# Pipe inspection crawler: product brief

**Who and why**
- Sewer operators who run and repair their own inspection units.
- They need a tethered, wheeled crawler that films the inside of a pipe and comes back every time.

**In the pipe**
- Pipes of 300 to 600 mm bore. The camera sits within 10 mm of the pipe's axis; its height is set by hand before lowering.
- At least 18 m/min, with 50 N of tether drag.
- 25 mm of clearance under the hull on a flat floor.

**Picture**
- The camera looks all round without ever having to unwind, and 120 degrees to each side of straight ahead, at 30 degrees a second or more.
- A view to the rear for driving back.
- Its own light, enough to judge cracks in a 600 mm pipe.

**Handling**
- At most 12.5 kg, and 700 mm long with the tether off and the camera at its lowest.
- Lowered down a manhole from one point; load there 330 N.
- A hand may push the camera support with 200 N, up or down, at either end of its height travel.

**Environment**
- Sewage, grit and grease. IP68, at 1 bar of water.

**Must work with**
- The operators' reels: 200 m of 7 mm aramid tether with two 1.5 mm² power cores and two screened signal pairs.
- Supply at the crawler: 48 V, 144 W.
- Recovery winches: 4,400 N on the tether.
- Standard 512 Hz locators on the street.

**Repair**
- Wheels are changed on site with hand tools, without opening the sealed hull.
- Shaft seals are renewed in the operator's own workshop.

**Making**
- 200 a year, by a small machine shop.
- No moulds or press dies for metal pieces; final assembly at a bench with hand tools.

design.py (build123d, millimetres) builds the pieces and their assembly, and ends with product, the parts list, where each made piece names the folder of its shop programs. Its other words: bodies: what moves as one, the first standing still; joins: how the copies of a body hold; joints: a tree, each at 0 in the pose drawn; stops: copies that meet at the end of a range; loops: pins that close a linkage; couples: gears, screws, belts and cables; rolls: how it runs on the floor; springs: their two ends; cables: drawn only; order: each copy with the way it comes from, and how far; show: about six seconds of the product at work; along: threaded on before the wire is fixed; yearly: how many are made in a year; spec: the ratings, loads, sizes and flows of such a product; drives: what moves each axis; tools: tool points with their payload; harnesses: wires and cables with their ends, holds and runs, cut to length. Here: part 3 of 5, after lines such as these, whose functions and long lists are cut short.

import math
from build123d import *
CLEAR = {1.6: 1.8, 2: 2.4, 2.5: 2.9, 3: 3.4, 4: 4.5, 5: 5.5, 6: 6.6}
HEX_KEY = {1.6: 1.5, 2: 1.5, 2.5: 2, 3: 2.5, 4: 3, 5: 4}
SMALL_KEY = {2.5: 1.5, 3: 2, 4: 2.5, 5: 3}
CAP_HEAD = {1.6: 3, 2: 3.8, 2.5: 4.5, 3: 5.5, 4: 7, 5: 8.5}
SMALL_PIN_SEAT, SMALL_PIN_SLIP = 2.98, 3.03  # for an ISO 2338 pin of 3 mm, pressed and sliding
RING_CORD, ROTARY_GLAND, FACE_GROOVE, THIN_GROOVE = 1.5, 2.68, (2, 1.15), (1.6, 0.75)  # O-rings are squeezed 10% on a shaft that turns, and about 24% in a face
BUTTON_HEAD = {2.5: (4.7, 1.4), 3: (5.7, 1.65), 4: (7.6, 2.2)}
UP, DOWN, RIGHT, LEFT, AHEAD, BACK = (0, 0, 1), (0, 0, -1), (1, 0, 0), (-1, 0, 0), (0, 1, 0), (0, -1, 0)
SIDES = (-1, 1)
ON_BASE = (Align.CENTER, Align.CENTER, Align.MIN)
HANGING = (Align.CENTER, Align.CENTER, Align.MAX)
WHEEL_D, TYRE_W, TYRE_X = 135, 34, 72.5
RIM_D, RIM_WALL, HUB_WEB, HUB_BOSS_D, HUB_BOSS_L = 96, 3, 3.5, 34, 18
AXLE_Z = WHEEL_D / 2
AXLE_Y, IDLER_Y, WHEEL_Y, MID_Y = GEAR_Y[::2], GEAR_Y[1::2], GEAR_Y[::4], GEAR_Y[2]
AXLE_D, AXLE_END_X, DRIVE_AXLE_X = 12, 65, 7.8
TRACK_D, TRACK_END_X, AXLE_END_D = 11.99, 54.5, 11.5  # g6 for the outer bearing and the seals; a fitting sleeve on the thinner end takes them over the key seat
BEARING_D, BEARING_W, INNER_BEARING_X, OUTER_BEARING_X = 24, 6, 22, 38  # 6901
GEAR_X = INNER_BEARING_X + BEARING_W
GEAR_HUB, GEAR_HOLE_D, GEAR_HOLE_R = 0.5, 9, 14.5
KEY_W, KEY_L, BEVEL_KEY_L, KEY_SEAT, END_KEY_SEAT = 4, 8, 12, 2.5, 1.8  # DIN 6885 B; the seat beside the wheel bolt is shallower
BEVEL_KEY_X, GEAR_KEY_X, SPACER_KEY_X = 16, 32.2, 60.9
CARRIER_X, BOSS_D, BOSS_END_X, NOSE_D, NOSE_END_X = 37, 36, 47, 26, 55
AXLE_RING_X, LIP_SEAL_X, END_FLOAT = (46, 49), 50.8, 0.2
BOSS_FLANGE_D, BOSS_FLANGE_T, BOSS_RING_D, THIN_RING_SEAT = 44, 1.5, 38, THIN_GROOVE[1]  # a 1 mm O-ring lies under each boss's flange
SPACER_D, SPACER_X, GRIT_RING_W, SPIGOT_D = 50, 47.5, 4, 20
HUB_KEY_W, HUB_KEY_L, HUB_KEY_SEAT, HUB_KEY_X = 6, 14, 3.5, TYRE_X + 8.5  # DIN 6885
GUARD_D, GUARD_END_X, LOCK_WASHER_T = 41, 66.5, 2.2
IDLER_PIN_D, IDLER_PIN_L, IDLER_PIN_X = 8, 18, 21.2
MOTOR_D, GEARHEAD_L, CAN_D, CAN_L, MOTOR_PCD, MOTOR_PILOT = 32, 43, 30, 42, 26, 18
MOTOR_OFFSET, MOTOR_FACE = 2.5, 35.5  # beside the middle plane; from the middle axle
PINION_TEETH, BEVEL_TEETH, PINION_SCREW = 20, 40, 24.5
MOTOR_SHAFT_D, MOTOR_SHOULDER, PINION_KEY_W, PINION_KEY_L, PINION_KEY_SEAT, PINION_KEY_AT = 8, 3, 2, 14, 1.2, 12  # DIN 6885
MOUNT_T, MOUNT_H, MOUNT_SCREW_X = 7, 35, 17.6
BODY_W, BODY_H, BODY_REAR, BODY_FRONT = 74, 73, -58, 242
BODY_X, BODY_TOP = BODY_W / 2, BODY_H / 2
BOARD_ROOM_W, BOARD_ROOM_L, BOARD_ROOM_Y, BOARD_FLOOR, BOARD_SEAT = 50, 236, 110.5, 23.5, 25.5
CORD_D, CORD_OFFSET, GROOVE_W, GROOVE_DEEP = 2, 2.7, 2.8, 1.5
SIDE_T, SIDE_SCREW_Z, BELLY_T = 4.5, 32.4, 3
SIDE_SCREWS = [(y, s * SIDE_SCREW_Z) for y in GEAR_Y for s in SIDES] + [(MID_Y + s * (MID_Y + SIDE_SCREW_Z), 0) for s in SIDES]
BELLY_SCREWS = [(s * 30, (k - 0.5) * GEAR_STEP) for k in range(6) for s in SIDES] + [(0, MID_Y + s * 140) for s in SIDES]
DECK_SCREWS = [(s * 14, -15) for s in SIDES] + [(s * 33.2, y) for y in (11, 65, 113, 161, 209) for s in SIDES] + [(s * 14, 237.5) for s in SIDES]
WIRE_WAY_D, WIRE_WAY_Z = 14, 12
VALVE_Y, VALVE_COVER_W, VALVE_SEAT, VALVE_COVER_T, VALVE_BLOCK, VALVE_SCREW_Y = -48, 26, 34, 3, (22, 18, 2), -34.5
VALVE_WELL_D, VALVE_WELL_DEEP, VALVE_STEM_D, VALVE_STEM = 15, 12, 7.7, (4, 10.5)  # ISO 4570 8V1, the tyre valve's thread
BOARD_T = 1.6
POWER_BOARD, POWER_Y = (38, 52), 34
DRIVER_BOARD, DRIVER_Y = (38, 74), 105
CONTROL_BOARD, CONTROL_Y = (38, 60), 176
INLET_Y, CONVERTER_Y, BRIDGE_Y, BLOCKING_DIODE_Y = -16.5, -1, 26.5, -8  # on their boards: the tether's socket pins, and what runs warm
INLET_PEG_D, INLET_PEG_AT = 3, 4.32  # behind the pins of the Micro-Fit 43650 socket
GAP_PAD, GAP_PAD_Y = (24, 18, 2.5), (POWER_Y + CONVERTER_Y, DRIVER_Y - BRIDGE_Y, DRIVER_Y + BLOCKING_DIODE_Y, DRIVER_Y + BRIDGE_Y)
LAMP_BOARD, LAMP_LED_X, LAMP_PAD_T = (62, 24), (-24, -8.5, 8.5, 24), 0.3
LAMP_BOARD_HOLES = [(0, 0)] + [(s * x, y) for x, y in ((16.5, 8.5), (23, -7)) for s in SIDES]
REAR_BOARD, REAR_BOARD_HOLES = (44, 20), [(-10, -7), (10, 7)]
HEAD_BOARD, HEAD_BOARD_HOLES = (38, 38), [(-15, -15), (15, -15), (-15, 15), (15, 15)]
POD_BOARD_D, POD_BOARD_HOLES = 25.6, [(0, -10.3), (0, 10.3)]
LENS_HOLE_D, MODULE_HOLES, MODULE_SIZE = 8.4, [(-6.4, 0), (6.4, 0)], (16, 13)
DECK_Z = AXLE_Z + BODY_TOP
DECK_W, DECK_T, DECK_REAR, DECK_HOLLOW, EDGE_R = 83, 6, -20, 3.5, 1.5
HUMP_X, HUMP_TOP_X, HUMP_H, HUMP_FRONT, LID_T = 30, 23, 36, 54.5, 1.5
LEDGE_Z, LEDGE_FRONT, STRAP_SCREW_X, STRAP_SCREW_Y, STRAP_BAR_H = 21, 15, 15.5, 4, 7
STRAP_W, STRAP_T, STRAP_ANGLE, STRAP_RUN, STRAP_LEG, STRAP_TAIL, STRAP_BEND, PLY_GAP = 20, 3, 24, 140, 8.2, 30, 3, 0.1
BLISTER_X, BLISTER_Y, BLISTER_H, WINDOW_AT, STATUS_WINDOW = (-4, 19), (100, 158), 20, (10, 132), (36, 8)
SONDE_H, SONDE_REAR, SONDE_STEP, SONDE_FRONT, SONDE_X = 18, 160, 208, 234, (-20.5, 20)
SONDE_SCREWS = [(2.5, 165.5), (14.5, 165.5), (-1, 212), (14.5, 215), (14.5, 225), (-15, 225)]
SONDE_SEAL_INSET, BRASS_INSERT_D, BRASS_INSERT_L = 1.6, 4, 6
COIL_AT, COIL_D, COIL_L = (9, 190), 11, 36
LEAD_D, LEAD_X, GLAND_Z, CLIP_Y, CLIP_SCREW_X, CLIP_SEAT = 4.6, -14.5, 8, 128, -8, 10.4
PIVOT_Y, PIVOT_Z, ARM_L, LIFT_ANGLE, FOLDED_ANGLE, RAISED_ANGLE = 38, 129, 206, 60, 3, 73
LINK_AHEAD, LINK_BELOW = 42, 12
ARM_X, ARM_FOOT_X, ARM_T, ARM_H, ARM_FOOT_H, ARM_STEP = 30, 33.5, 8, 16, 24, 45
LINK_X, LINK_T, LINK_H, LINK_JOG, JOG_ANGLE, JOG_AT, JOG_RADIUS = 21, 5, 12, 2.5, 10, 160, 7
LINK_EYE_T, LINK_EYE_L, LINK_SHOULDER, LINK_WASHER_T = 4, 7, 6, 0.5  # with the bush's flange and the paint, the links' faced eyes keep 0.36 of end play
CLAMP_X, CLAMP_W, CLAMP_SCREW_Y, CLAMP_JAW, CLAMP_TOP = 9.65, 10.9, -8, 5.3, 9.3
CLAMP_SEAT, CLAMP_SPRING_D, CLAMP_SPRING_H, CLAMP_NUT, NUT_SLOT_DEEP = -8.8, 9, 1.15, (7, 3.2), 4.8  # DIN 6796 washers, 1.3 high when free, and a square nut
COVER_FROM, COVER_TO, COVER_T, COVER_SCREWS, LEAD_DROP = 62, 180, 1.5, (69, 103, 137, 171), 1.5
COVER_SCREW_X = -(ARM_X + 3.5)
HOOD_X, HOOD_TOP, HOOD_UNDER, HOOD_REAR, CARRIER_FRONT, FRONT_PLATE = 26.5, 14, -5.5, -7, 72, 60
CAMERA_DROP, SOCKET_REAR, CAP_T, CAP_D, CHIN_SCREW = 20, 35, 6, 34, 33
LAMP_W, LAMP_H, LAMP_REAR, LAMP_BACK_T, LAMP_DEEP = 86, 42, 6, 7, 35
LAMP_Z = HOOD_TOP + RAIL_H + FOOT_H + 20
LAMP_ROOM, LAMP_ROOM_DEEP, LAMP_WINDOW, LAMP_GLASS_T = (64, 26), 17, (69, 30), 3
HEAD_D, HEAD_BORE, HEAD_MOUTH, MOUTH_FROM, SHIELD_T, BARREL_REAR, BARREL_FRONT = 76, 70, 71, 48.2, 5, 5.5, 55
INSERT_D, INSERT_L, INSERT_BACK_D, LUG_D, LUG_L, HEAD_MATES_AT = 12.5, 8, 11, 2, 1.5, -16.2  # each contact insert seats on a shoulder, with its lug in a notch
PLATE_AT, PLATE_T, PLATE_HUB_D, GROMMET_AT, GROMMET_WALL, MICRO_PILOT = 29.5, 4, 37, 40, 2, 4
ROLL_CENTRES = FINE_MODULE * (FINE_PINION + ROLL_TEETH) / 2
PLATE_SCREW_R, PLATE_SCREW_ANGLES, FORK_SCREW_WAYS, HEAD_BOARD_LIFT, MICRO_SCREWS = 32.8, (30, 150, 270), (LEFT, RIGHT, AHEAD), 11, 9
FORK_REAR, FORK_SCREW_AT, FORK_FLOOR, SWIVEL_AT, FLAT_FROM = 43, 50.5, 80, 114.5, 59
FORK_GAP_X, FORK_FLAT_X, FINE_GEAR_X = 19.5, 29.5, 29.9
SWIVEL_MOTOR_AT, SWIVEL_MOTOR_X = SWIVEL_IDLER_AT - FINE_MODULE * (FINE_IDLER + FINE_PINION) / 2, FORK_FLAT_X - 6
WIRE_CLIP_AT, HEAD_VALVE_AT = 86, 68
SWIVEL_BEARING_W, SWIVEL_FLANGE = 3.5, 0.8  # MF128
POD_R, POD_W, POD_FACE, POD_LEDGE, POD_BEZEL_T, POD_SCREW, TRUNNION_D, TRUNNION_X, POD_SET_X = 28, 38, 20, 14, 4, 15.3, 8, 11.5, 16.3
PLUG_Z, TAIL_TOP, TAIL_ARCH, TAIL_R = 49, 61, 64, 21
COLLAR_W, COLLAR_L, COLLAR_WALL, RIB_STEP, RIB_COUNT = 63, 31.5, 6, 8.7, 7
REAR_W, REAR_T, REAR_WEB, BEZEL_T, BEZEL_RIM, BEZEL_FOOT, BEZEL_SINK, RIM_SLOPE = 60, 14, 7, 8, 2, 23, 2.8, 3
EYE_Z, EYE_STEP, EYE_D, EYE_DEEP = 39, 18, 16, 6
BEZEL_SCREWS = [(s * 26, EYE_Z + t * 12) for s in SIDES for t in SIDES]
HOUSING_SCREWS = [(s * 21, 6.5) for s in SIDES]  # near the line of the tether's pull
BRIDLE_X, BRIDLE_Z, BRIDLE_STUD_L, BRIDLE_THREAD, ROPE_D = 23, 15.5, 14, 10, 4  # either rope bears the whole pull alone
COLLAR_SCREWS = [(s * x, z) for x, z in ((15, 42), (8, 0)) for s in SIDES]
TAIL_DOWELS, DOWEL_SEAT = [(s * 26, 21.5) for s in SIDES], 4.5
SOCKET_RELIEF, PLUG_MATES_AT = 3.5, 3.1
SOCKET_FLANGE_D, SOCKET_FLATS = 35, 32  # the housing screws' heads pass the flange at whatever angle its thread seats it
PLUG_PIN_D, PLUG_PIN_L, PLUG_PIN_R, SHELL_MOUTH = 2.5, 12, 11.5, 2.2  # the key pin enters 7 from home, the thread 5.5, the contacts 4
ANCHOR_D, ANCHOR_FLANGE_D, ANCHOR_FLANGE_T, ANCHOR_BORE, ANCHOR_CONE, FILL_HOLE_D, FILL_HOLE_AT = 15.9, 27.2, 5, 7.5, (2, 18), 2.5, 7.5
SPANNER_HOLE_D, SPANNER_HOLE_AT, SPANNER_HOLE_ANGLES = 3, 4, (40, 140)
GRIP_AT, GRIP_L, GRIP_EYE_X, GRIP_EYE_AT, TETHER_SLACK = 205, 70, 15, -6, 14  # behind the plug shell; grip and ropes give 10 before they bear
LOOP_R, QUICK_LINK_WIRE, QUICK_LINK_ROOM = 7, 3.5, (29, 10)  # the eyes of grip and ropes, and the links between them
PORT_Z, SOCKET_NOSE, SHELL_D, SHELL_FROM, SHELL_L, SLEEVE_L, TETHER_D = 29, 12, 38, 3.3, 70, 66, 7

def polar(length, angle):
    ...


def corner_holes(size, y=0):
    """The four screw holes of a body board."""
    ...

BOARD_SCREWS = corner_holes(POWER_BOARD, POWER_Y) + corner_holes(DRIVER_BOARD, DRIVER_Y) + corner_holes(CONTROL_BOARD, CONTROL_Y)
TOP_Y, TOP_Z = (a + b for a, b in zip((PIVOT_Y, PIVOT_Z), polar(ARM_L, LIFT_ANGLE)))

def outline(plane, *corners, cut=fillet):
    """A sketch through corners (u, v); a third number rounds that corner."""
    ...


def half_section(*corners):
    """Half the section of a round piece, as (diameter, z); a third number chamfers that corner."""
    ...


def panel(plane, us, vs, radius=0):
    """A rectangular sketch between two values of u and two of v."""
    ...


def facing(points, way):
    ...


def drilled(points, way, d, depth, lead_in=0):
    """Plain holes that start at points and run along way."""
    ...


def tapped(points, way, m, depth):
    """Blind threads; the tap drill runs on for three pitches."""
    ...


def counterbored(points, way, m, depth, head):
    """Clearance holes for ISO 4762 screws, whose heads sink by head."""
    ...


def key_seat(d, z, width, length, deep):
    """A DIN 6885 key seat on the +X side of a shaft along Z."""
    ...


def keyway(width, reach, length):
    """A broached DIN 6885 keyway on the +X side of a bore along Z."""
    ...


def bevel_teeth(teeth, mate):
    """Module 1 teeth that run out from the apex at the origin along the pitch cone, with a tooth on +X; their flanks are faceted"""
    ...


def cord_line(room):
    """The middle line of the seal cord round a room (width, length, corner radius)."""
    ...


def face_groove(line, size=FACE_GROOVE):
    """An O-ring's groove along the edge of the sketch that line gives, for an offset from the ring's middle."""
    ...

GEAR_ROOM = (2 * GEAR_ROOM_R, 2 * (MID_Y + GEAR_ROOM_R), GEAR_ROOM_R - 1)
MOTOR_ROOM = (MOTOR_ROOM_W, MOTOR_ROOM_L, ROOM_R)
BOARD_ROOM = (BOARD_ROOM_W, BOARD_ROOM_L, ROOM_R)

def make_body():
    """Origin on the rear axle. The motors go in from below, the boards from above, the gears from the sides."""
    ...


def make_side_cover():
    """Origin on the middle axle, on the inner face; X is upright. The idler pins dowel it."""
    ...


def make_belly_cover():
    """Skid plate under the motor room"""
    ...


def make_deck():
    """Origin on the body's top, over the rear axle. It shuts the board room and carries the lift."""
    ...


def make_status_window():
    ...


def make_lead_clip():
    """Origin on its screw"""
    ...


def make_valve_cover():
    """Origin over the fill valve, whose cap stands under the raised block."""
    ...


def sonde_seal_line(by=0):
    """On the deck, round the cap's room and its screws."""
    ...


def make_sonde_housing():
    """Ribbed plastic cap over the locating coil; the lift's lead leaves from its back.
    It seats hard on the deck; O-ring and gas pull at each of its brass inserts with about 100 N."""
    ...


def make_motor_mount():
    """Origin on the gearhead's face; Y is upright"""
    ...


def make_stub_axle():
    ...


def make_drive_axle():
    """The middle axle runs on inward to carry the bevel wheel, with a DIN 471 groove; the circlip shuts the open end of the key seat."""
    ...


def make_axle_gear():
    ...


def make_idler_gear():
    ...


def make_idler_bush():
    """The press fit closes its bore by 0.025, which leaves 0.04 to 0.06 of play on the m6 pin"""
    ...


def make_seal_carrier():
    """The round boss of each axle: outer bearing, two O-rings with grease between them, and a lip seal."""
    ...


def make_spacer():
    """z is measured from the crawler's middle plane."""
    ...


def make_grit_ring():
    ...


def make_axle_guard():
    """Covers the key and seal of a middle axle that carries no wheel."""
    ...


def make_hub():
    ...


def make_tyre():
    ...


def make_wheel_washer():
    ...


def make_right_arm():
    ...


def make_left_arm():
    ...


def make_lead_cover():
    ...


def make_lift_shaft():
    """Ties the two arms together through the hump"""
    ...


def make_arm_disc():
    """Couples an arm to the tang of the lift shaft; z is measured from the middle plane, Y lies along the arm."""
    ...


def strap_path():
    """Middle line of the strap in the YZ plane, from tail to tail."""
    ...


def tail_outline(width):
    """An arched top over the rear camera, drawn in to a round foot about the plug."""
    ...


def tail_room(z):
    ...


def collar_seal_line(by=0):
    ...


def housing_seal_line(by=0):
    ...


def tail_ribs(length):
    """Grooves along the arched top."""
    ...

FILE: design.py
def make_tail_collar():
    with BuildPart() as collar:
        extrude(tail_outline(COLLAR_W), COLLAR_L)
        tail_ribs(COLLAR_L + 5)
        extrude(tail_room(COLLAR_WALL), COLLAR_L, mode=Mode.SUBTRACT)
        drilled([(0, AXLE_Z + WIRE_WAY_Z - PLUG_Z, 0)], UP, WIRE_WAY_D, COLLAR_WALL, 0.4)
        drilled([(x, y, 0) for x, y in COLLAR_SCREWS], UP, CLEAR[5], COLLAR_WALL)
        tapped([(x, y, COLLAR_L) for x, y in HOUSING_SCREWS], DOWN, 5, 12.5)
        for z, way, line in ((0, UP, collar_seal_line), (COLLAR_L, DOWN, housing_seal_line)):
            face_groove(line)
            drilled([(x, y, z) for x, y in TAIL_DOWELS], way, SMALL_PIN_SEAT, DOWEL_SEAT, 0.3)
        tapped([(x, y, COLLAR_L) for x, y in BEZEL_SCREWS], DOWN, 2.5, 6.8)
        tapped([(COLLAR_W / 2, PORT_Z, COLLAR_L / 2)], LEFT, 8, 13)  # purge port, with its O-ring seat
        drilled([(COLLAR_W / 2, PORT_Z, COLLAR_L / 2)], LEFT, 15.2, 1.15)
    return collar.part

def make_rear_housing():
    with BuildPart() as housing:
        extrude(tail_outline(REAR_W), REAR_T)
        tail_ribs(5)
        extrude(panel(Plane.XY, (-22.6, 22.6), (EYE_Z - 10.6, EYE_Z + 10.6), 3.2), REAR_T - REAR_WEB, mode=Mode.SUBTRACT)  # board room
        extrude(panel(Plane.XY, (-22.6, 22.6), (EYE_Z - 4.5, EYE_Z + 4.5), 3.2), REAR_T, mode=Mode.SUBTRACT)
        with BuildSketch(Plane((0, EYE_Z, REAR_T))):
            SlotOverall(54, 22)
            SlotOverall(50, 18, mode=Mode.SUBTRACT)
        extrude(amount=-1.15, mode=Mode.SUBTRACT)  # the bezel's seal
        tapped([(x, EYE_Z + y, REAR_T - REAR_WEB) for x, y in REAR_BOARD_HOLES], UP, 2, 4.1)
        drilled([(0, 0, REAR_T)], DOWN, 20, REAR_T)  # M20 x 1.5
        drilled([(0, 0, REAR_T)], DOWN, 26.2, 1.5)
        drilled([(0, 0, REAR_T)], DOWN, 20.4, SOCKET_RELIEF)  # clears the run-out of the socket's thread
        drilled([(s * BRIDLE_X, BRIDLE_Z, REAR_T) for s in SIDES], DOWN, 6, REAR_T)  # M6, outside the seal
        drilled([(x, y, 0) for x, y in TAIL_DOWELS], UP, SMALL_PIN_SLIP, DOWEL_SEAT, 0.3)
        drilled([(x, y, 0) for x, y in BEZEL_SCREWS], UP, 2.7, REAR_T)
        counterbored([(x, y, REAR_T) for x, y in HOUSING_SCREWS], DOWN, 5, REAR_T, 5)
    return housing.part


def make_rear_bezel():
    face, (shoulder, rise, _) = BEZEL_T + BEZEL_RIM, Vector(17, 0) + Vector(polar(11.5, 90 - RIM_SLOPE))
    with BuildPart() as bezel:
        extrude(tail_outline(REAR_W), BEZEL_T)
        extrude(panel(Plane.XY, (-REAR_W / 2, REAR_W / 2), (BEZEL_FOOT, 2 * TAIL_TOP), 3), BEZEL_T, mode=Mode.INTERSECT)
        fillet(bezel.edges().group_by(Axis.Z)[-1], 1)
        with BuildSketch(Plane((0, EYE_Z, BEZEL_T))):  # the rim rises to a low peak over the lens
            SlotOverall(57, 23)
            add(outline(Plane.XY, (-shoulder, 0), (shoulder, 0), (shoulder, rise), (0, rise + shoulder * math.tan(math.radians(RIM_SLOPE)), 40), (-shoulder, rise)))
        extrude(amount=BEZEL_RIM)
        fillet(bezel.edges().group_by(Axis.Z)[-1], 1.5)
        eyes = [(k * EYE_STEP, EYE_Z, face) for k in (-1, 0, 1)]
        drilled(eyes, DOWN, EYE_D, EYE_DEEP, 0.6)
        drilled(eyes, DOWN, 12, face)
        counterbored([(x, y, BEZEL_T) for x, y in BEZEL_SCREWS], DOWN, 2.5, BEZEL_T, BEZEL_SINK)
        with Locations(*[(x, y, BEZEL_T) for x, y in BEZEL_SCREWS if y > EYE_Z]):  # the upper counterbores open through the top
            Box(CAP_HEAD[2.5] + 0.5, 8, BEZEL_SINK, align=(Align.CENTER, Align.MIN, Align.MAX), mode=Mode.SUBTRACT)
    return bezel.part


def make_purge_plug():
    """Origin under its head."""
    with BuildPart() as plug:
        revolve(half_section((0, -11), (8, -11, 0.8), (8, -2.5), (6.2, -2.5), (6.2, 0), (22, 0), (22, 4, 1), (0, 4)), Axis.Z)  # M8
        with Locations((0, 0, 4)):
            Box(24, 3.2, 3, mode=Mode.SUBTRACT)  # coin slot
    return plug.part


def make_tether_socket():
    """Origin on the rear housing's face; M20 x 1.5 into the housing, M30 x 1.5 for the plug shell"""
    seat = PLUG_MATES_AT - INSERT_L
    with BuildPart() as socket:
        revolve(half_section((INSERT_BACK_D, -12, 0.3), (20, -12, 1), (20, -2.5), (17.8, -2.5), (17.8, 0), (SOCKET_FLANGE_D, 0), (SOCKET_FLANGE_D, 3), (27.8, 3), (27.8, 5.5), (30, 5.5), (30, SOCKET_NOSE, 1),
                             (18, SOCKET_NOSE, 0.8), (18, 3), (INSERT_D, 3), (INSERT_D, seat), (INSERT_BACK_D, seat)), Axis.Z)
        with Locations(*[(s * (SOCKET_FLATS / 2 + 2), 0, 0) for s in SIDES]):
            Box(4, 30, 3, align=ON_BASE, mode=Mode.SUBTRACT)  # flats for a spanner
        drilled([(0, -INSERT_D / 2, PLUG_MATES_AT)], DOWN, LUG_D, LUG_L)
        drilled([(0, PLUG_PIN_R, SOCKET_NOSE)], DOWN, PLUG_PIN_D + 0.1, PLUG_PIN_L - ANCHOR_FLANGE_T + 0.5)
    return socket.part


def make_tether_anchor():
    """Origin on the socket's nose. The tether's aramid is potted in its cone, through a fill hole with a vent opposite; a steel pin in its flange keys the plug"""
    mates = PLUG_MATES_AT - SOCKET_NOSE
    with BuildPart() as anchor:
        revolve(half_section((INSERT_D, -8.8, 0.3), (17.96, -8.8, 0.5), (17.96, -6), (15.6, -6), (15.6, -4), (17.96, -4), (17.96, 0), (ANCHOR_FLANGE_D, 0), (ANCHOR_FLANGE_D, ANCHOR_FLANGE_T),
                             (ANCHOR_D, ANCHOR_FLANGE_T), (ANCHOR_D, 30, 0.5), (ANCHOR_BORE, 30, 0.4), (ANCHOR_BORE, ANCHOR_CONE[1]), (INSERT_BACK_D, ANCHOR_CONE[0]),
                             (INSERT_BACK_D, mates + INSERT_L), (INSERT_D, mates + INSERT_L)), Axis.Z)
        drilled([(0, -INSERT_D / 2, mates)], UP, LUG_D, LUG_L)
        drilled([(0, PLUG_PIN_R, 0)], UP, PLUG_PIN_D - 0.02, ANCHOR_FLANGE_T)
        drilled([(ANCHOR_D / 2, 0, FILL_HOLE_AT)], LEFT, FILL_HOLE_D, ANCHOR_D)
    return anchor.part


def make_plug_shell():
    """Screws on the socket by hand, M30 x 1.5, and draws the anchor home. Its plain mouth keeps the thread from starting before the key pin has."""
    nose, room = SOCKET_NOSE - SHELL_FROM, ANCHOR_FLANGE_D + 0.6
    groove = [(d, SHELL_L - z) for d, z in ((16, 5.5), (17.6, 5.5), (17.6, 8), (16, 8))]  # for the sleeve's bead
    blended = [(SHELL_D, 13, 1.5), (31, 17, 5), (27, 24, 20), (20, SHELL_L, 1.5)]
    with BuildPart() as shell:
        revolve(half_section((30.4, 0), (SHELL_D, 0, 0.6), *(corner[:2] for corner in blended), (16, SHELL_L, 0.4), *groove, (16, nose + ANCHOR_FLANGE_T),
                             (room, nose + ANCHOR_FLANGE_T), (room, nose + 3), (30.4, nose + 3), (30.4, nose), (30, nose), (30, SHELL_MOUTH), (30.4, SHELL_MOUTH)), Axis.Z)
        for d, z, radius in blended:
            fillet(shell.edges().filter_by(Plane.XY).sort_by_distance((d / 2, 0, z))[0], radius)
        for angle in SPANNER_HOLE_ANGLES:
            drilled([(*polar(SHELL_D / 2, angle), SPANNER_HOLE_AT)], (*polar(-1, angle), 0), SPANNER_HOLE_D, SPANNER_HOLE_D / 2)
    return shell.part


# ======== Boards

def board(shape, holes, d, centre=0, camera=False):
    with BuildPart() as laminate:
        extrude(shape, BOARD_T)
        drilled([(x, y, 0) for x, y in holes], UP, d, BOARD_T)
        if centre:
            Hole(centre / 2)
        if camera:
            drilled([(x, y, 0) for x, y in MODULE_HOLES], UP, CLEAR[1.6], BOARD_T)
    return laminate.part


def make_power_board():
    with BuildSketch() as shape:
        RectangleRounded(*POWER_BOARD, 2)
        with Locations((0, INLET_Y - INLET_PEG_AT)):
            Circle(INLET_PEG_D / 2, mode=Mode.SUBTRACT)
    return board(shape.sketch, corner_holes(POWER_BOARD), 2.7)


def make_driver_board():
    return board(RectangleRounded(*DRIVER_BOARD, 2), corner_holes(DRIVER_BOARD), 2.7)


def make_control_board():
    return board(RectangleRounded(*CONTROL_BOARD, 2), corner_holes(CONTROL_BOARD), 2.7)


def make_head_board():
    return board(RectangleRounded(*HEAD_BOARD, 4), HEAD_BOARD_HOLES, 2.2, 6)


def make_lamp_board():
    return board(SlotOverall(*LAMP_BOARD), LAMP_BOARD_HOLES, 2.2)


def make_lamp_thermal_pad():
    """Insulating silicone foil of 3 W/mK between the lamp's board and its housing."""
    with BuildPart() as pad:
        with BuildSketch():
            SlotOverall(*LAMP_BOARD)
        extrude(amount=LAMP_PAD_T)
        drilled([(x, y, 0) for x, y in LAMP_BOARD_HOLES], UP, CLEAR[2], LAMP_PAD_T)
    return pad.part


def make_rear_board():
    return board(RectangleRounded(*REAR_BOARD, 3), REAR_BOARD_HOLES, 2.2, LENS_HOLE_D, camera=True)


def make_pod_board():
    return board(Circle(POD_BOARD_D / 2), POD_BOARD_HOLES, 2.2, LENS_HOLE_D, camera=True)


# ======== Bought parts

def hex_socket(z, across, deep):
    with BuildSketch(Plane.XY.offset(z), mode=Mode.PRIVATE) as socket:
        RegularPolygon(across / 2, 6, major_radius=False)
    extrude(socket.sketch, -deep, mode=Mode.SUBTRACT)


def cap_screw(m, length):
    with BuildPart() as screw:
        revolve(half_section((0, -length), (m, -length, 0.12 * m), (m, 0), (CAP_HEAD[m], 0), (CAP_HEAD[m], m, 0.1 * m), (0, m)), Axis.Z)
        hex_socket(m, HEX_KEY[m], 0.55 * m)
    return screw.part


def flat_screw(m, length):
    with BuildPart() as screw:
        revolve(half_section((0, -length), (m, -length, 0.1 * m), (m, -0.62 * m), (2.24 * m, 0), (0, 0)), Axis.Z)
        hex_socket(0, SMALL_KEY[m], 0.44 * m)
    return screw.part


def button_screw(m, length):
    d, high = BUTTON_HEAD[m]
    with BuildPart() as screw:
        revolve(outline(Plane.XZ, (0, -length), (m / 2, -length), (m / 2, 0), (d / 2, 0), (d / 2, high, 0.85 * high), (0, high)), Axis.Z)
        hex_socket(high, SMALL_KEY[m], 0.6 * high)
    return screw.part


def set_screw(m, length):
    with BuildPart() as screw:
        revolve(half_section((0, -length), (m, -length, 0.12 * m), (m, 0), (0, 0)), Axis.Z)
        hex_socket(0, m / 2, m / 2)
    return screw.part


def hex_bolt(length):
    with BuildPart() as bolt:
        with BuildSketch():
            RegularPolygon(5, 6, major_radius=False)
        extrude(amount=4)
        Cylinder(3, length, align=HANGING)
    return bolt.part


def shoulder_screw(shoulder):
    """6 mm shoulder and M5 thread; origin where the shoulder seats."""
    with BuildPart() as screw:
        revolve(half_section((0, -6), (5, -6, 0.5), (5, 0), (5.97, 0), (5.97, shoulder), (10, shoulder), (10, shoulder + 4.5, 0.6), (0, shoulder + 4.5)), Axis.Z)
        hex_socket(shoulder + 4.5, 3, 2.5)
    return screw.part


def dowel(d, length):
    with BuildPart() as pin:
        Cylinder(d / 2, length, align=ON_BASE)
        chamfer(pin.edges().filter_by(GeomType.CIRCLE), 0.3)
    return pin.part


def ring(bore, d, width):
    with BuildPart() as part:
        Cylinder(d / 2, width, align=ON_BASE)
        Hole(bore / 2)
        chamfer(part.edges().filter_by(GeomType.CIRCLE), 0.25)
    return part.part


def circlip(bore, d, thick):
    with BuildPart() as clip:
        Cylinder(d / 2, thick, align=ON_BASE)
        Hole(bore / 2)
        keyway(2.5, d, thick)
    return clip.part


def disc_spring(bore, d, thick, high):
    """It stands on its outer edge."""
    with BuildPart() as spring:
        revolve(half_section((bore, high - thick), (d, 0), (d, thick), (bore, high)), Axis.Z)
    return spring.part


def flanged_bush(bore, d, length, flange):
    """Origin under the flange, which is 1 thick."""
    with BuildPart() as bush:
        revolve(half_section((bore + 0.03, 1 - length), (d, 1 - length, 0.3), (d, 0), (flange, 0), (flange, 1), (bore + 0.03, 1)), Axis.Z)
    return bush.part


def parallel_key(width, length):
    """It lies along Z with its underside on x = 0."""
    with BuildPart() as key:
        with BuildSketch(Plane.YZ):
            SlotOverall(length, width, rotation=90)
        extrude(amount=width)
    return key.part


def square_key(length):
    """It lies along Z with its underside on x = 0."""
    with BuildPart() as key:
        Box(KEY_W, KEY_W, length, align=(Align.MIN, Align.CENTER, Align.CENTER))
    return key.part


def o_ring(bore, cord):
    with BuildPart() as part:
        Torus((bore + cord) / 2, cord / 2)
    return part.part


def laid_ring(line, cord=RING_CORD):
    """An O-ring as it lies along the edge of a sketch."""
    path = line.wire()
    with BuildPart() as part:
        with BuildSketch(Plane(path @ 0, z_dir=path % 0)):
            Circle(cord / 2)
        sweep(path=path)
    return part.part


def cord_ring(width, length, radius, cord=CORD_D):
    """An O-ring as it lies in an oblong groove."""
    return laid_ring(RectangleRounded(width, length, radius), cord)


def lip_seal(shaft, d, width=4):
    """With its open side and lip toward +Z."""
    wall = min(1.8, 0.3 * (d - shaft))
    with BuildPart() as seal:
        revolve(half_section((shaft + wall, 0), (d, 0, 0.3), (d, width), (d - wall, width), (d - wall, 1.2), (shaft + 1.5 * wall, 1.2), (shaft + wall, width - 0.3),
                             (shaft + wall / 2, width - 0.3), (shaft, width - 1)), Axis.Z)
    return seal.part


def make_flanged_ring():
    """The outer ring of a swivel bearing."""
    neck = SWIVEL_BEARING_W - SWIVEL_FLANGE
    with BuildPart() as part:
        revolve(half_section((10, 0), (12, 0, 0.2), (12, neck), (13.6, neck), (13.6, SWIVEL_BEARING_W), (10, SWIVEL_BEARING_W)), Axis.Z)
    return part.part


def make_drive_motor():
    """Origin on the gearhead's face."""
    with BuildPart() as motor:
        revolve(half_section((0, -GEARHEAD_L - CAN_L), (CAN_D, -GEARHEAD_L - CAN_L, 1), (CAN_D, -GEARHEAD_L), (MOTOR_D, -GEARHEAD_L, 0.4), (MOTOR_D, 0, 0.4),
                             (MOTOR_PILOT - 0.04, 0), (MOTOR_PILOT - 0.04, 2, 0.3), (10.1, 2), (10.1, -7), (0, -7)), Axis.Z)
        drilled([(*polar(MOTOR_PCD / 2, a), 0) for a in range(45, 360, 90)], DOWN, 3, 5)
    return motor.part


def make_drive_motor_shaft():
    with BuildPart() as shaft:
        revolve(half_section((0, -7), (10, -7), (10, MOTOR_SHOULDER), (MOTOR_SHAFT_D, MOTOR_SHOULDER), (MOTOR_SHAFT_D, 21, 0.4), (0, 21)), Axis.Z)
        key_seat(MOTOR_SHAFT_D, PINION_KEY_AT, PINION_KEY_W, PINION_KEY_L, PINION_KEY_SEAT)
    return shaft.part


def make_bevel_pinion():
    """Origin at the cone's apex. A key drives it and the shaft's shoulder takes its thrust; the set screw only keeps it there."""
    with BuildPart() as pinion:
        revolve(half_section((0, 15), (13.4, 15), (15.9, 14.3), (21.8, 19.5), (17.6, 20.6), (0, 20.6)), Axis.Z)
        add(bevel_teeth(PINION_TEETH, BEVEL_TEETH), mode=Mode.INTERSECT)
        with Locations((0, 0, 20)):
            Cylinder(8, MOTOR_FACE - MOTOR_SHOULDER - 20, align=ON_BASE)
        drilled([(0, 0, 0)], UP, MOTOR_SHAFT_D + 0.02, MOTOR_FACE)
        keyway(PINION_KEY_W, 5, MOTOR_FACE)
        drilled([(0, 0, PINION_SCREW)], LEFT, 4, 9)
    return pinion.part


def make_bevel_wheel():
    with BuildPart() as wheel:
        revolve(half_section((0, 8.3), (28.2, 8.3), (29.9, 6.6), (40.9, 9.05), (38.4, 11.6), (0, 11.6)), Axis.Z)
        add(bevel_teeth(BEVEL_TEETH, PINION_TEETH), mode=Mode.INTERSECT)
        revolve(half_section((0, 7.5), (22, 7.5), (22, 17, 0.5), (16, 17), (16, INNER_BEARING_X - MOTOR_OFFSET), (0, INNER_BEARING_X - MOTOR_OFFSET)), Axis.Z)
        drilled([(0, 0, 0)], UP, AXLE_D, 21)
        keyway(KEY_W, 7.7, 21)
    return wheel.part


def make_micro_motor():
    """N20 gear motor with an encoder; origin on the gearbox's face."""
    with BuildPart() as motor:
        Cylinder(6, 24, align=HANGING)
        Box(12, 10, 24, align=HANGING, mode=Mode.INTERSECT)
        Box(12, 10, 9, align=HANGING)
        Cylinder(MICRO_PILOT / 2 - 0.01, 0.8, align=ON_BASE)
        with Locations((0, 0, -24)):
            Cylinder(3.8, 8, align=HANGING)
        with Locations((0, 0, -26)):
            Box(12, 10, 1, align=HANGING)
        drilled([(0, 0, 1)], DOWN, 3.06, 5)
        drilled([(s * MICRO_SCREWS / 2, 0, 0) for s in SIDES], DOWN, 1.6, 2.2)
    return motor.part


def make_micro_motor_shaft():
    with BuildPart() as shaft:
        with Locations((0, 0, -4)):
            Cylinder(1.5, 14, align=ON_BASE)
        with Locations((0, 1.5, 1)):
            Box(3, 1, 10, align=ON_BASE, mode=Mode.SUBTRACT)
    return shaft.part


def make_slip_ring_stator():
    """Origin under its collar; it is bonded into the roll shaft."""
    with BuildPart() as stator:
        revolve(half_section((0, -19), (INSERT_D - 0.06, -19, 0.4), (INSERT_D - 0.06, 0), (16, 0), (16, 1), (5.1, 1), (5.1, -2), (8.1, -2), (8.1, -12), (0, -12)), Axis.Z)
    return stator.part


def make_slip_ring_rotor():
    with BuildPart() as rotor:
        revolve(half_section((0, -11.95), (8, -11.95), (8, -2.05), (5, -2.05), (5, 5.5, 0.3), (0, 5.5)), Axis.Z)
    return rotor.part


def make_rotor_grommet():
    """Takes the slip ring's rotor round with the head without straining it."""
    with BuildPart() as grommet:
        revolve(half_section((4.8, -1), (9, -1), (9, 0), (7, 0), (7, GROMMET_WALL), (9, GROMMET_WALL), (9, GROMMET_WALL + 1), (4.8, GROMMET_WALL + 1)), Axis.Z)
    return grommet.part


CONTACTS = [(0, 0)] + [polar(3.4, 90 + 72 * k) for k in range(5)]


def make_pin_insert():
    """Six pins, a key and a lug; origin on the mating face."""
    with BuildPart() as insert:
        Cylinder(INSERT_D / 2 - 0.02, INSERT_L, align=HANGING)
        with Locations((0, -INSERT_D / 2)):
            Cylinder(LUG_D / 2 - 0.02, LUG_L - 0.1, align=HANGING)
        with Locations(*CONTACTS):
            Cylinder(0.5, 4, align=ON_BASE)
        with Locations((0, -4.6)):
            Box(1.6, 1.6, 5, align=ON_BASE)
    return insert.part


def make_socket_insert():
    with BuildPart() as insert:
        Cylinder(INSERT_D / 2 - 0.02, INSERT_L, align=ON_BASE)
        with Locations((0, -INSERT_D / 2)):
            Cylinder(LUG_D / 2 - 0.02, LUG_L - 0.1, align=ON_BASE)
        drilled([(x, y, 0) for x, y in CONTACTS], UP, 1.05, 5)
        with Locations((0, -4.6)):
            Box(1.8, 1.8, 5.5, align=ON_BASE, mode=Mode.SUBTRACT)
    return insert.part


def camera_module(length):
    """Origin on the lens holder's face."""
    with BuildPart() as module:
        Box(*MODULE_SIZE, length, align=HANGING)
        revolve(half_section((0, 0), (8, 0), (8, 5.5, 0.4), (6, 5.5), (4, 4.8), (0, 5.2)), Axis.Z)
        drilled([(x, y, 0) for x, y in MODULE_HOLES], DOWN, 1.6, 3.5)
    return module.part


def make_wire_clip():
    with BuildPart() as clip:
        Box(8, 8, 0.8, align=ON_BASE)
        Box(4, 4, 3.6, align=ON_BASE)
        drilled([(0, -2, 1.8)], AHEAD, 2, 4)
    return clip.part


def make_gland():
    with BuildPart() as gland:
        revolve(half_section((LEAD_D, -6), (8, -6, 0.5), (8, 0), (9.5, 0), (9.5, 9, 1.5), (LEAD_D, 9)), Axis.Z)
        with BuildSketch(Plane.XY, Plane.XY.offset(4)):
            RegularPolygon(5, 6, major_radius=False, rotation=30)
            Circle(4, mode=Mode.SUBTRACT)
        extrude(amount=3)
    return gland.part


def make_fill_valve():
    """Origin on its seat. A tyre chuck fits its stem."""
    top = VALVE_STEM[1]
    with BuildPart() as valve:
        revolve(half_section((0, -5), (6, -5, 0.5), (6, 0), (VALVE_STEM_D, 0), (VALVE_STEM_D, top, 0.4), (5.2, top), (5.2, top - 3), (1.6, top - 3), (1.6, top - 0.3), (0, top - 0.3)), Axis.Z)
        with BuildSketch():
            RegularPolygon(4.5, 6, major_radius=False)
        extrude(amount=3)
    return valve.part


def make_valve_cap():
    """In the frame of the valve."""
    start, top = VALVE_STEM
    with BuildPart() as cap:
        revolve(half_section((VALVE_STEM_D, start), (9.6, start), (9.6, VALVE_WELL_DEEP, 0.5), (0, VALVE_WELL_DEEP), (0, top), (VALVE_STEM_D, top)), Axis.Z)
        with Locations((0, 0, VALVE_WELL_DEEP)):
            Box(10, 1.2, 0.7, align=HANGING, mode=Mode.SUBTRACT)
    return cap.part


def make_gap_pad():
    with BuildPart() as pad:
        Box(*GAP_PAD, align=ON_BASE)
    return pad.part


def make_link_washer():
    with BuildPart() as washer:
        Cylinder(5.5, LINK_WASHER_T, align=ON_BASE)
        Hole(3.1)
    return washer.part


def make_brass_insert():
    with BuildPart() as insert:
        Cylinder(BRASS_INSERT_D / 2, BRASS_INSERT_L, align=HANGING)
        Hole(1.5)
    return insert.part


def make_clamp_nut():
    with BuildPart() as nut:
        Box(CLAMP_NUT[0], *CLAMP_NUT, align=HANGING)
        Hole(2)
    return nut.part


def make_rear_lens():
    with BuildPart() as lens:
        revolve(outline(Plane.XZ, (2.7, 0), (3.6, 0), (4.3, 7.2), (5.8, 7.2), (5.8, 10.8, 3.3), (0, 10.8), (0, 2), (2.7, 2)), Axis.Z)
    return lens.part


def make_lamp_lens():
    with BuildPart() as lens:
        revolve(half_section((6.4, 0), (7.6, 0), (13.6, 8), (13.6, 9), (0, 9), (0, 3.4), (6.4, 3.4)), Axis.Z)
    return lens.part


def make_lamp_window():
    with BuildPart() as window:
        with BuildSketch():
            SlotOverall(LAMP_WINDOW[0] - 0.2, LAMP_WINDOW[1] - 0.2)
        extrude(amount=LAMP_GLASS_T)
    return window.part


def make_sonde_coil():
    with BuildPart() as coil:
        revolve(half_section((0, 0), (8, 0), (8, 3), (COIL_D, 3, 0.5), (COIL_D, COIL_L - 3, 0.5), (8, COIL_L - 3), (8, COIL_L), (0, COIL_L)), Axis.Z)
    return coil.part


def make_sonde_potting():
    """In the frame of the coil."""
    coil = make_sonde_coil()
    with BuildPart() as resin:
        extrude(panel(Plane.XY.offset(2), (-6, 6), (0, 7.4)), COIL_L - 4)
        add(coil, mode=Mode.SUBTRACT)
    return resin.part


def make_tether_potting():
    """In the frame of the anchor. It holds the tether's aramid and keeps water from the contacts."""
    start, end = ANCHOR_CONE
    with BuildPart() as resin:
        revolve(half_section((0, start), (INSERT_BACK_D, start), (ANCHOR_BORE, end), (ANCHOR_BORE, 29), (0, 29)), Axis.Z)
        with Locations((0, 0, FILL_HOLE_AT)):
            Cylinder(FILL_HOLE_D / 2, ANCHOR_D - 1, rotation=(0, 90, 0))
        drilled([(0, 0, 0)], UP, TETHER_D, 30)
    return resin.part


def make_bridle_stud():
    """Origin on its shoulder."""
    with BuildPart() as stud:
        revolve(half_section((0, -BRIDLE_THREAD), (6, -BRIDLE_THREAD, 0.5), (6, 0), (7, 0), (7, BRIDLE_STUD_L, 0.6), (ROPE_D, BRIDLE_STUD_L), (ROPE_D, 2), (0, 2)), Axis.Z)
        with BuildSketch():
            RegularPolygon(4, 6, major_radius=False)
        extrude(amount=2)
    return stud.part


def make_cable_grip():
    with BuildPart() as grip:
        revolve(half_section((0, 0), (13, 0, 0.5), (13, 8), (9, 12), (9, GRIP_L, 0.5), (0, GRIP_L)), Axis.Z)
        for side in SIDES:
            root, eye = Vector(side * 4, 0, 6), Vector(side * GRIP_EYE_X, 0, GRIP_EYE_AT)
            with Locations(*facing([root], eye - root)):
                Cylinder(2.4, (eye - root).length - LOOP_R + 0.5, align=ON_BASE)
            with Locations(*facing([eye], AHEAD)):
                Torus(LOOP_R, ROPE_D / 2)
        drilled([(0, 0, 0)], UP, TETHER_D, GRIP_L)
    return grip.part


def make_quick_link():
    """Origin where it bears at its rear end. Its nut opens it, so that the crawler comes off its tether with the studs in place."""
    length, width = (size + QUICK_LINK_WIRE for size in QUICK_LINK_ROOM)
    path = (Plane.YZ * Pos(0, -QUICK_LINK_ROOM[0] / 2) * SlotOverall(length, width, rotation=90)).wire()
    with BuildPart() as quick_link:
        with BuildSketch(Plane(path @ 0, z_dir=path % 0)):
            Circle(QUICK_LINK_WIRE / 2)
        sweep(path=path)
        with BuildSketch(Plane((0, width / 2, -QUICK_LINK_ROOM[0] / 2))):
            RegularPolygon(3, 6, major_radius=False)
        extrude(amount=5.5, both=True)
    return quick_link.part


def make_rope_eye():
    """The end of a bridle rope, laid round a thimble and closed by a pressed ferrule; origin in the eye."""
    with BuildPart() as eye:
        Torus(LOOP_R, ROPE_D / 2, rotation=(90, 0, 0))
        with BuildSketch(Plane.XY.offset(0.8 - LOOP_R)):
            SlotOverall(12, 8)
        extrude(amount=-16)
    return eye.part


def make_tether_sleeve():
    """Ribbed bend relief; origin on the plug shell's end."""
    ribs = [corner for z in range(26, SLEEVE_L - 1, 2) for corner in ((14, z), (12.8, z + 0.5), (14, z + 1))]
    with BuildPart() as sleeve:
        revolve(half_section((TETHER_D + 0.5, -12), (16.2, -12, 0.8), (16.2, -7.8), (17.4, -6.4), (17.4, -5.6), (16.2, -5.6), (16.2, 0),
                             (19, 0), (19, 6), (18, 7), (18, 13), (19, 14), (19, 16), (14, 24), *ribs, (14, SLEEVE_L),
                             (12, SLEEVE_L), (12, SLEEVE_L + 10), (TETHER_D, SLEEVE_L + 10)), Axis.Z)
    return sleeve.part


# ======== Places

def frame(origin, x_way, z_way):
    return Plane(origin, x_way, z_way).location


def outward(side, y, x=0, z=0):
    """On an axle, with Z outward and the keys downward."""
    return frame((side * x, y, AXLE_Z + z), DOWN, (side, 0, 0))


def sideways(side, x=0, y=0, z=0, x_way=UP):
    return frame((side * x, y, z), x_way, (side, 0, 0))


def at(places, piece):
    return [place * piece for place in places]


def spot(place, x=0, y=0, z=0):
    return [round(v, 3) for v in (place * Pos(x, y, z)).position]


AXLES, WHEELS, IDLERS = ([(side, y) for side in SIDES for y in row] for row in (AXLE_Y, WHEEL_Y, IDLER_Y))
FLIP, SUNK = Rot(0, 180, 0), Pos(0, 0, -FACE_GROOVE[1] / 2)
HULL, DECK, CARRIER = Pos(0, 0, AXLE_Z), Pos(0, 0, DECK_Z), Pos(0, TOP_Y, TOP_Z)
MOTORS = [frame((s * MOTOR_OFFSET, MID_Y + s * MOTOR_FACE, AXLE_Z), (-s, 0, 0), (0, -s, 0)) for s in SIDES]
PINIONS = [frame((s * MOTOR_OFFSET, MID_Y, AXLE_Z), DOWN, (0, s, 0)) * Rot(0, 0, 180 / PINION_TEETH) for s in SIDES]
MOTOR_SHAFTS = [p * Pos(0, 0, MOTOR_FACE) * Rot(180, 0, 0) for p in PINIONS]
SONDE = DECK * Pos(0, 0, DECK_T)
COIL = SONDE * frame((COIL_AT[0], COIL_AT[1] - COIL_L / 2, SONDE_H - 4 - COIL_D / 2), RIGHT, AHEAD)
PIVOT = Pos(0, PIVOT_Y, PIVOT_Z)
ARMS = PIVOT * Rot(LIFT_ANGLE, 0, 0)
LINKS = Pos(0, LINK_AHEAD, -LINK_BELOW) * ARMS
LINK_EYES = [LINKS * sideways(s, LINK_X - jog, y) for s, jog, y in ((-1, 0, 0), (-1, LINK_JOG, ARM_L), (1, 0, 0), (1, 0, ARM_L))]
CLAMP_AXIS = PIVOT * Pos(CLAMP_X + CLAMP_W / 2, CLAMP_SCREW_Y)
STRAP_BAR = DECK * Pos(0, STRAP_SCREW_Y, LEDGE_Z + STRAP_BAR_H / 2)
STRAP = STRAP_BAR * Rot(STRAP_ANGLE, 0, 0) * Pos(-strap_path()[3].arc_center)
STITCHES = [STRAP * Pos(strap_path()[k] @ 0.5) * Pos(0, 0, STRAP_T / 2 + over) for k, over in ((0, STRAP_T + PLY_GAP), (-1, 0))]
SOCKET_CAP = CARRIER * frame((0, SOCKET_REAR, -CAMERA_DROP), RIGHT, BACK)
GLANDS = [SONDE * frame((LEAD_X, SONDE_STEP, GLAND_Z), RIGHT, BACK), SOCKET_CAP * Pos(0, 0, CAP_T)]
LAMP = CARRIER * frame((0, LAMP_REAR + LAMP_BACK_T, LAMP_Z), RIGHT, BACK)
LAMP_FACE, LAMP_FLOOR = (LAMP * FLIP * Pos(0, 0, LAMP_DEEP - deep) for deep in (0, LAMP_ROOM_DEEP - LAMP_PAD_T))
HEAD = CARRIER * frame((0, CARRIER_FRONT, -CAMERA_DROP), RIGHT, AHEAD)
POD = HEAD * Pos(0, 0, SWIVEL_AT)

ROLL_MOTOR = HEAD * Pos(0, ROLL_CENTRES, PLATE_AT + PLATE_T) * FLIP
SWIVEL_MOTOR = HEAD * sideways(1, SWIVEL_MOTOR_X, 0, SWIVEL_MOTOR_AT, AHEAD)
TRUNNIONS = [POD * sideways(s, x_way=BACK) for s in SIDES]
FORK_FLATS = [POD * sideways(s, FORK_FLAT_X, x_way=(0, s, 0)) for s in SIDES]
WIRE_CLIP = HEAD * sideways(-1, FORK_FLAT_X, 0, WIRE_CLIP_AT, AHEAD)
HEAD_BOARD_AT = HEAD * Pos(0, 0, PLATE_AT + PLATE_T + HEAD_BOARD_LIFT)
COLLAR = frame((0, BODY_REAR, PLUG_Z), RIGHT, BACK)
REAR = COLLAR * Pos(0, 0, COLLAR_L)
REAR_BOARD_AT = REAR * Pos(0, EYE_Z, REAR_T - REAR_WEB - BOARD_T)
TAIL = REAR * Pos(0, 0, REAR_T)
SLEEVE = TAIL * Pos(0, 0, SHELL_FROM + SHELL_L)
QUICK_LINKS = [SLEEVE * Pos(s * GRIP_EYE_X, 0, GRIP_AT + GRIP_EYE_AT - LOOP_R + ROPE_D / 2) for s in SIDES]
ROPE_EYES = [place * Pos(0, 0, ROPE_D / 2 - LOOP_R - QUICK_LINK_ROOM[0]) for place in QUICK_LINKS]
MODULES = [REAR_BOARD_AT, POD * Pos(0, 0, POD_LEDGE)]
INSERTS = [TAIL * Pos(0, 0, PLUG_MATES_AT), HEAD * Pos(0, 0, HEAD_MATES_AT) * FLIP]
VALVES = [mouth * Pos(0, 0, -VALVE_WELL_DEEP) for mouth in (HULL * Pos(0, VALVE_Y, BODY_TOP), HEAD * frame((0, -HEAD_D / 2, HEAD_VALVE_AT), RIGHT, BACK))]

if __name__ == "__main__":
    assembly = Compound(children=[
        HULL * make_body(),  # Body-1
        *at([outward(s, MID_Y, BODY_X) for s in SIDES], make_side_cover()),  # Side cover
        *at([outward(s, MID_Y, BODY_X - GROOVE_DEEP / 2) for s in SIDES], cord_ring(*cord_line(GEAR_ROOM))),  # Side seal
        *at([outward(s, y, BODY_X + SIDE_T, z) for s in SIDES for y, z in SIDE_SCREWS], flat_screw(3, 10)),  # Side screw
        HULL * Pos(0, 0, -BODY_TOP - BELLY_T) * make_belly_cover(),  # Belly cover-1
        HULL * Pos(0, MID_Y, GROOVE_DEEP / 2 - BODY_TOP) * cord_ring(*cord_line(MOTOR_ROOM)),  # Belly seal-1
        *at([HULL * Pos(x, y, -BODY_TOP - BELLY_T) * FLIP for x, y in BELLY_SCREWS], flat_screw(3, 8)),  # Belly screw
        DECK * make_deck(),  # Deck-1
        DECK * Pos(0, BOARD_ROOM_Y, -GROOVE_DEEP / 2) * cord_ring(*cord_line(BOARD_ROOM)),  # Deck seal-1
        *at([DECK * Pos(x, y, 3) for x, y in DECK_SCREWS], cap_screw(3, 8)),  # Deck screw
        DECK * Pos(*WINDOW_AT, BLISTER_H - 2) * make_status_window(),  # Status window-1
        *at(VALVES, make_fill_valve()),  # Fill valve
        *at(VALVES, make_valve_cap()),  # Valve cap
        HULL * Pos(0, VALVE_Y, VALVE_SEAT) * make_valve_cover(),  # Valve cover-1
        HULL * Pos(0, VALVE_SCREW_Y, VALVE_SEAT + VALVE_COVER_T) * flat_screw(3, 8),  # Valve cover screw-1
        SONDE * make_sonde_housing(),  # Sonde housing-1
        DECK * SUNK * laid_ring(sonde_seal_line()),  # Sonde seal-1
        *at([SONDE * Pos(x, y) * FLIP for x, y in SONDE_SCREWS], make_brass_insert()),  # Sonde insert
        COIL * make_sonde_coil(),  # Sonde coil-1
        COIL * make_sonde_potting(),  # Sonde potting-1
        *at([DECK * Pos(x, y, DECK_HOLLOW) * FLIP for x, y in SONDE_SCREWS], button_screw(3, 8)),  # Sonde screw
        *at(GLANDS, make_gland()),  # Gland
        DECK * Pos(CLIP_SCREW_X, CLIP_Y, CLIP_SEAT) * make_lead_clip(),  # Lead clip-1
        DECK * Pos(CLIP_SCREW_X, CLIP_Y, CLIP_SEAT + LID_T) * button_screw(2.5, 5),  # Clip screw-1
        *at([HULL * Pos(0, y, BOARD_FLOOR) for y in GAP_PAD_Y], make_gap_pad()),  # Gap pad
        HULL * Pos(0, POWER_Y, BOARD_SEAT) * make_power_board(),  # Power board-1
        HULL * Pos(0, DRIVER_Y, BOARD_SEAT) * make_driver_board(),  # Driver board-1
        HULL * Pos(0, CONTROL_Y, BOARD_SEAT) * make_control_board(),  # Control board-1
        *at([HULL * Pos(x, y, BOARD_SEAT + BOARD_T) for x, y in BOARD_SCREWS], cap_screw(2.5, 8)),  # Board screw

        *at(MOTORS, make_drive_motor()),  # Drive motor
        *at(MOTOR_SHAFTS, make_drive_motor_shaft()),  # Drive motor shaft
        *at(MOTORS, make_motor_mount()),  # Motor mount
        *at([m * Pos(*polar(MOTOR_PCD / 2, a), MOUNT_T - 3) for m in MOTORS for a in range(45, 360, 90)], cap_screw(3, 8)),  # Motor screw
        *at([m * frame((MOTOR_OFFSET + s * MOUNT_SCREW_X, MOUNT_H / 2, MOUNT_T / 2), RIGHT, AHEAD) for m in MOTORS for s in SIDES], cap_screw(3, 40)),  # Mount screw
        *at(PINIONS, make_bevel_pinion()),  # Bevel pinion
        *at([m * Pos(MOTOR_SHAFT_D / 2 - PINION_KEY_SEAT, 0, PINION_KEY_AT) for m in MOTOR_SHAFTS], parallel_key(PINION_KEY_W, PINION_KEY_L)),  # Pinion key
        *at([p * sideways(-1, MOTOR_SHAFT_D / 2 + 4, 0, PINION_SCREW) for p in PINIONS], set_screw(4, 4)),  # Pinion screw
        *at([outward(s, MID_Y, MOTOR_OFFSET) for s in SIDES], make_bevel_wheel()),  # Bevel wheel
        *at([outward(s, MID_Y, BEVEL_KEY_X, KEY_SEAT - AXLE_D / 2) for s in SIDES], square_key(BEVEL_KEY_L)),  # Bevel key
        *at([outward(s, MID_Y, MOTOR_OFFSET + 6.45) * Rot(0, 0, 180) for s in SIDES], circlip(11.5, 15.6, 1)),  # Axle circlip
        *at([outward(s, MID_Y) for s in SIDES], make_drive_axle()),  # Drive axle
        *at([outward(*w) for w in WHEELS], make_stub_axle()),  # Stub axle
        *at([outward(*a, GEAR_X) for a in AXLES], make_axle_gear()),  # Axle gear
        *at([outward(*a, GEAR_KEY_X, KEY_SEAT - AXLE_D / 2) for a in AXLES], square_key(KEY_L)),  # Gear key
        *at([outward(*i, GEAR_X + GEAR_HUB) * Rot(0, 0, 180) for i in IDLERS], make_idler_gear()),  # Idler gear
        *at([outward(*i, GEAR_X + 0.1) for i in IDLERS], make_idler_bush()),  # Idler bush
        *at([outward(*i, IDLER_PIN_X) for i in IDLERS], dowel(IDLER_PIN_D, IDLER_PIN_L)),  # Idler pin
        *at([outward(*a, x) for x in (INNER_BEARING_X, OUTER_BEARING_X) for a in AXLES], ring(16.4, BEARING_D, BEARING_W)),  # Axle bearing outer
        *at([outward(*a, x) for x in (INNER_BEARING_X, OUTER_BEARING_X) for a in AXLES], ring(AXLE_D, 15.8, BEARING_W)),  # Axle bearing inner
        *at([outward(*a) for a in AXLES], make_seal_carrier()),  # Seal carrier
        *at([outward(*a, CARRIER_X + BOSS_FLANGE_T + THIN_RING_SEAT / 2) for a in AXLES], o_ring(BOSS_RING_D, 1)),  # Boss O-ring
        *at([outward(*a, x) for x in AXLE_RING_X for a in AXLES], o_ring(AXLE_D, 1.5)),  # Axle O-ring
        *at([outward(*a, LIP_SEAL_X) for a in AXLES], lip_seal(AXLE_D, 20)),  # Axle seal
        *at([outward(*a, SPACER_KEY_X, END_KEY_SEAT - AXLE_END_D / 2) for a in AXLES], square_key(KEY_L)),  # Axle key
        *at([outward(s, MID_Y) for s in SIDES], make_axle_guard()),  # Axle guard
        *at([outward(s, MID_Y, GUARD_END_X) for s in SIDES], ring(6.5, 10.8, LOCK_WASHER_T)),  # Guard washer
        *at([outward(s, MID_Y, GUARD_END_X + LOCK_WASHER_T) for s in SIDES], hex_bolt(16)),  # Guard bolt
        *at([outward(*w) for w in WHEELS], make_spacer()),  # Spacer
        *at([outward(*w, SPACER_X) for w in WHEELS], make_grit_ring()),  # Grit ring
        *at([outward(*w, HUB_KEY_X, HUB_KEY_SEAT - SPIGOT_D / 2) for w in WHEELS], parallel_key(HUB_KEY_W, HUB_KEY_L)),  # Hub key
        *at([outward(*w, TYRE_X) for w in WHEELS], make_hub()),  # Hub
        *at([outward(*w, TYRE_X) for w in WHEELS], make_tyre()),  # Tyre
        *at([outward(*w, TYRE_X + HUB_BOSS_L) for w in WHEELS], make_wheel_washer()),  # Wheel washer
        *at([outward(*w, TYRE_X + HUB_BOSS_L + 3) for w in WHEELS], ring(6.5, 10.8, LOCK_WASHER_T)),  # Lock washer
        *at([outward(*w, TYRE_X + HUB_BOSS_L + 3 + LOCK_WASHER_T) for w in WHEELS], hex_bolt(40)),  # Wheel bolt

        ARMS * make_left_arm(),  # Left arm-1
        ARMS * make_right_arm(),  # Right arm-1
        ARMS * make_lead_cover(),  # Lead cover-1
        *at([ARMS * Pos(COVER_SCREW_X, y, ARM_H / 2 + COVER_T) for y in COVER_SCREWS], button_screw(2.5, 5)),  # Lead cover screw
        ARMS * sideways(1) * make_lift_shaft(),  # Lift shaft-1
        *at([ARMS * sideways(s) for s in SIDES], make_arm_disc()),  # Arm disc
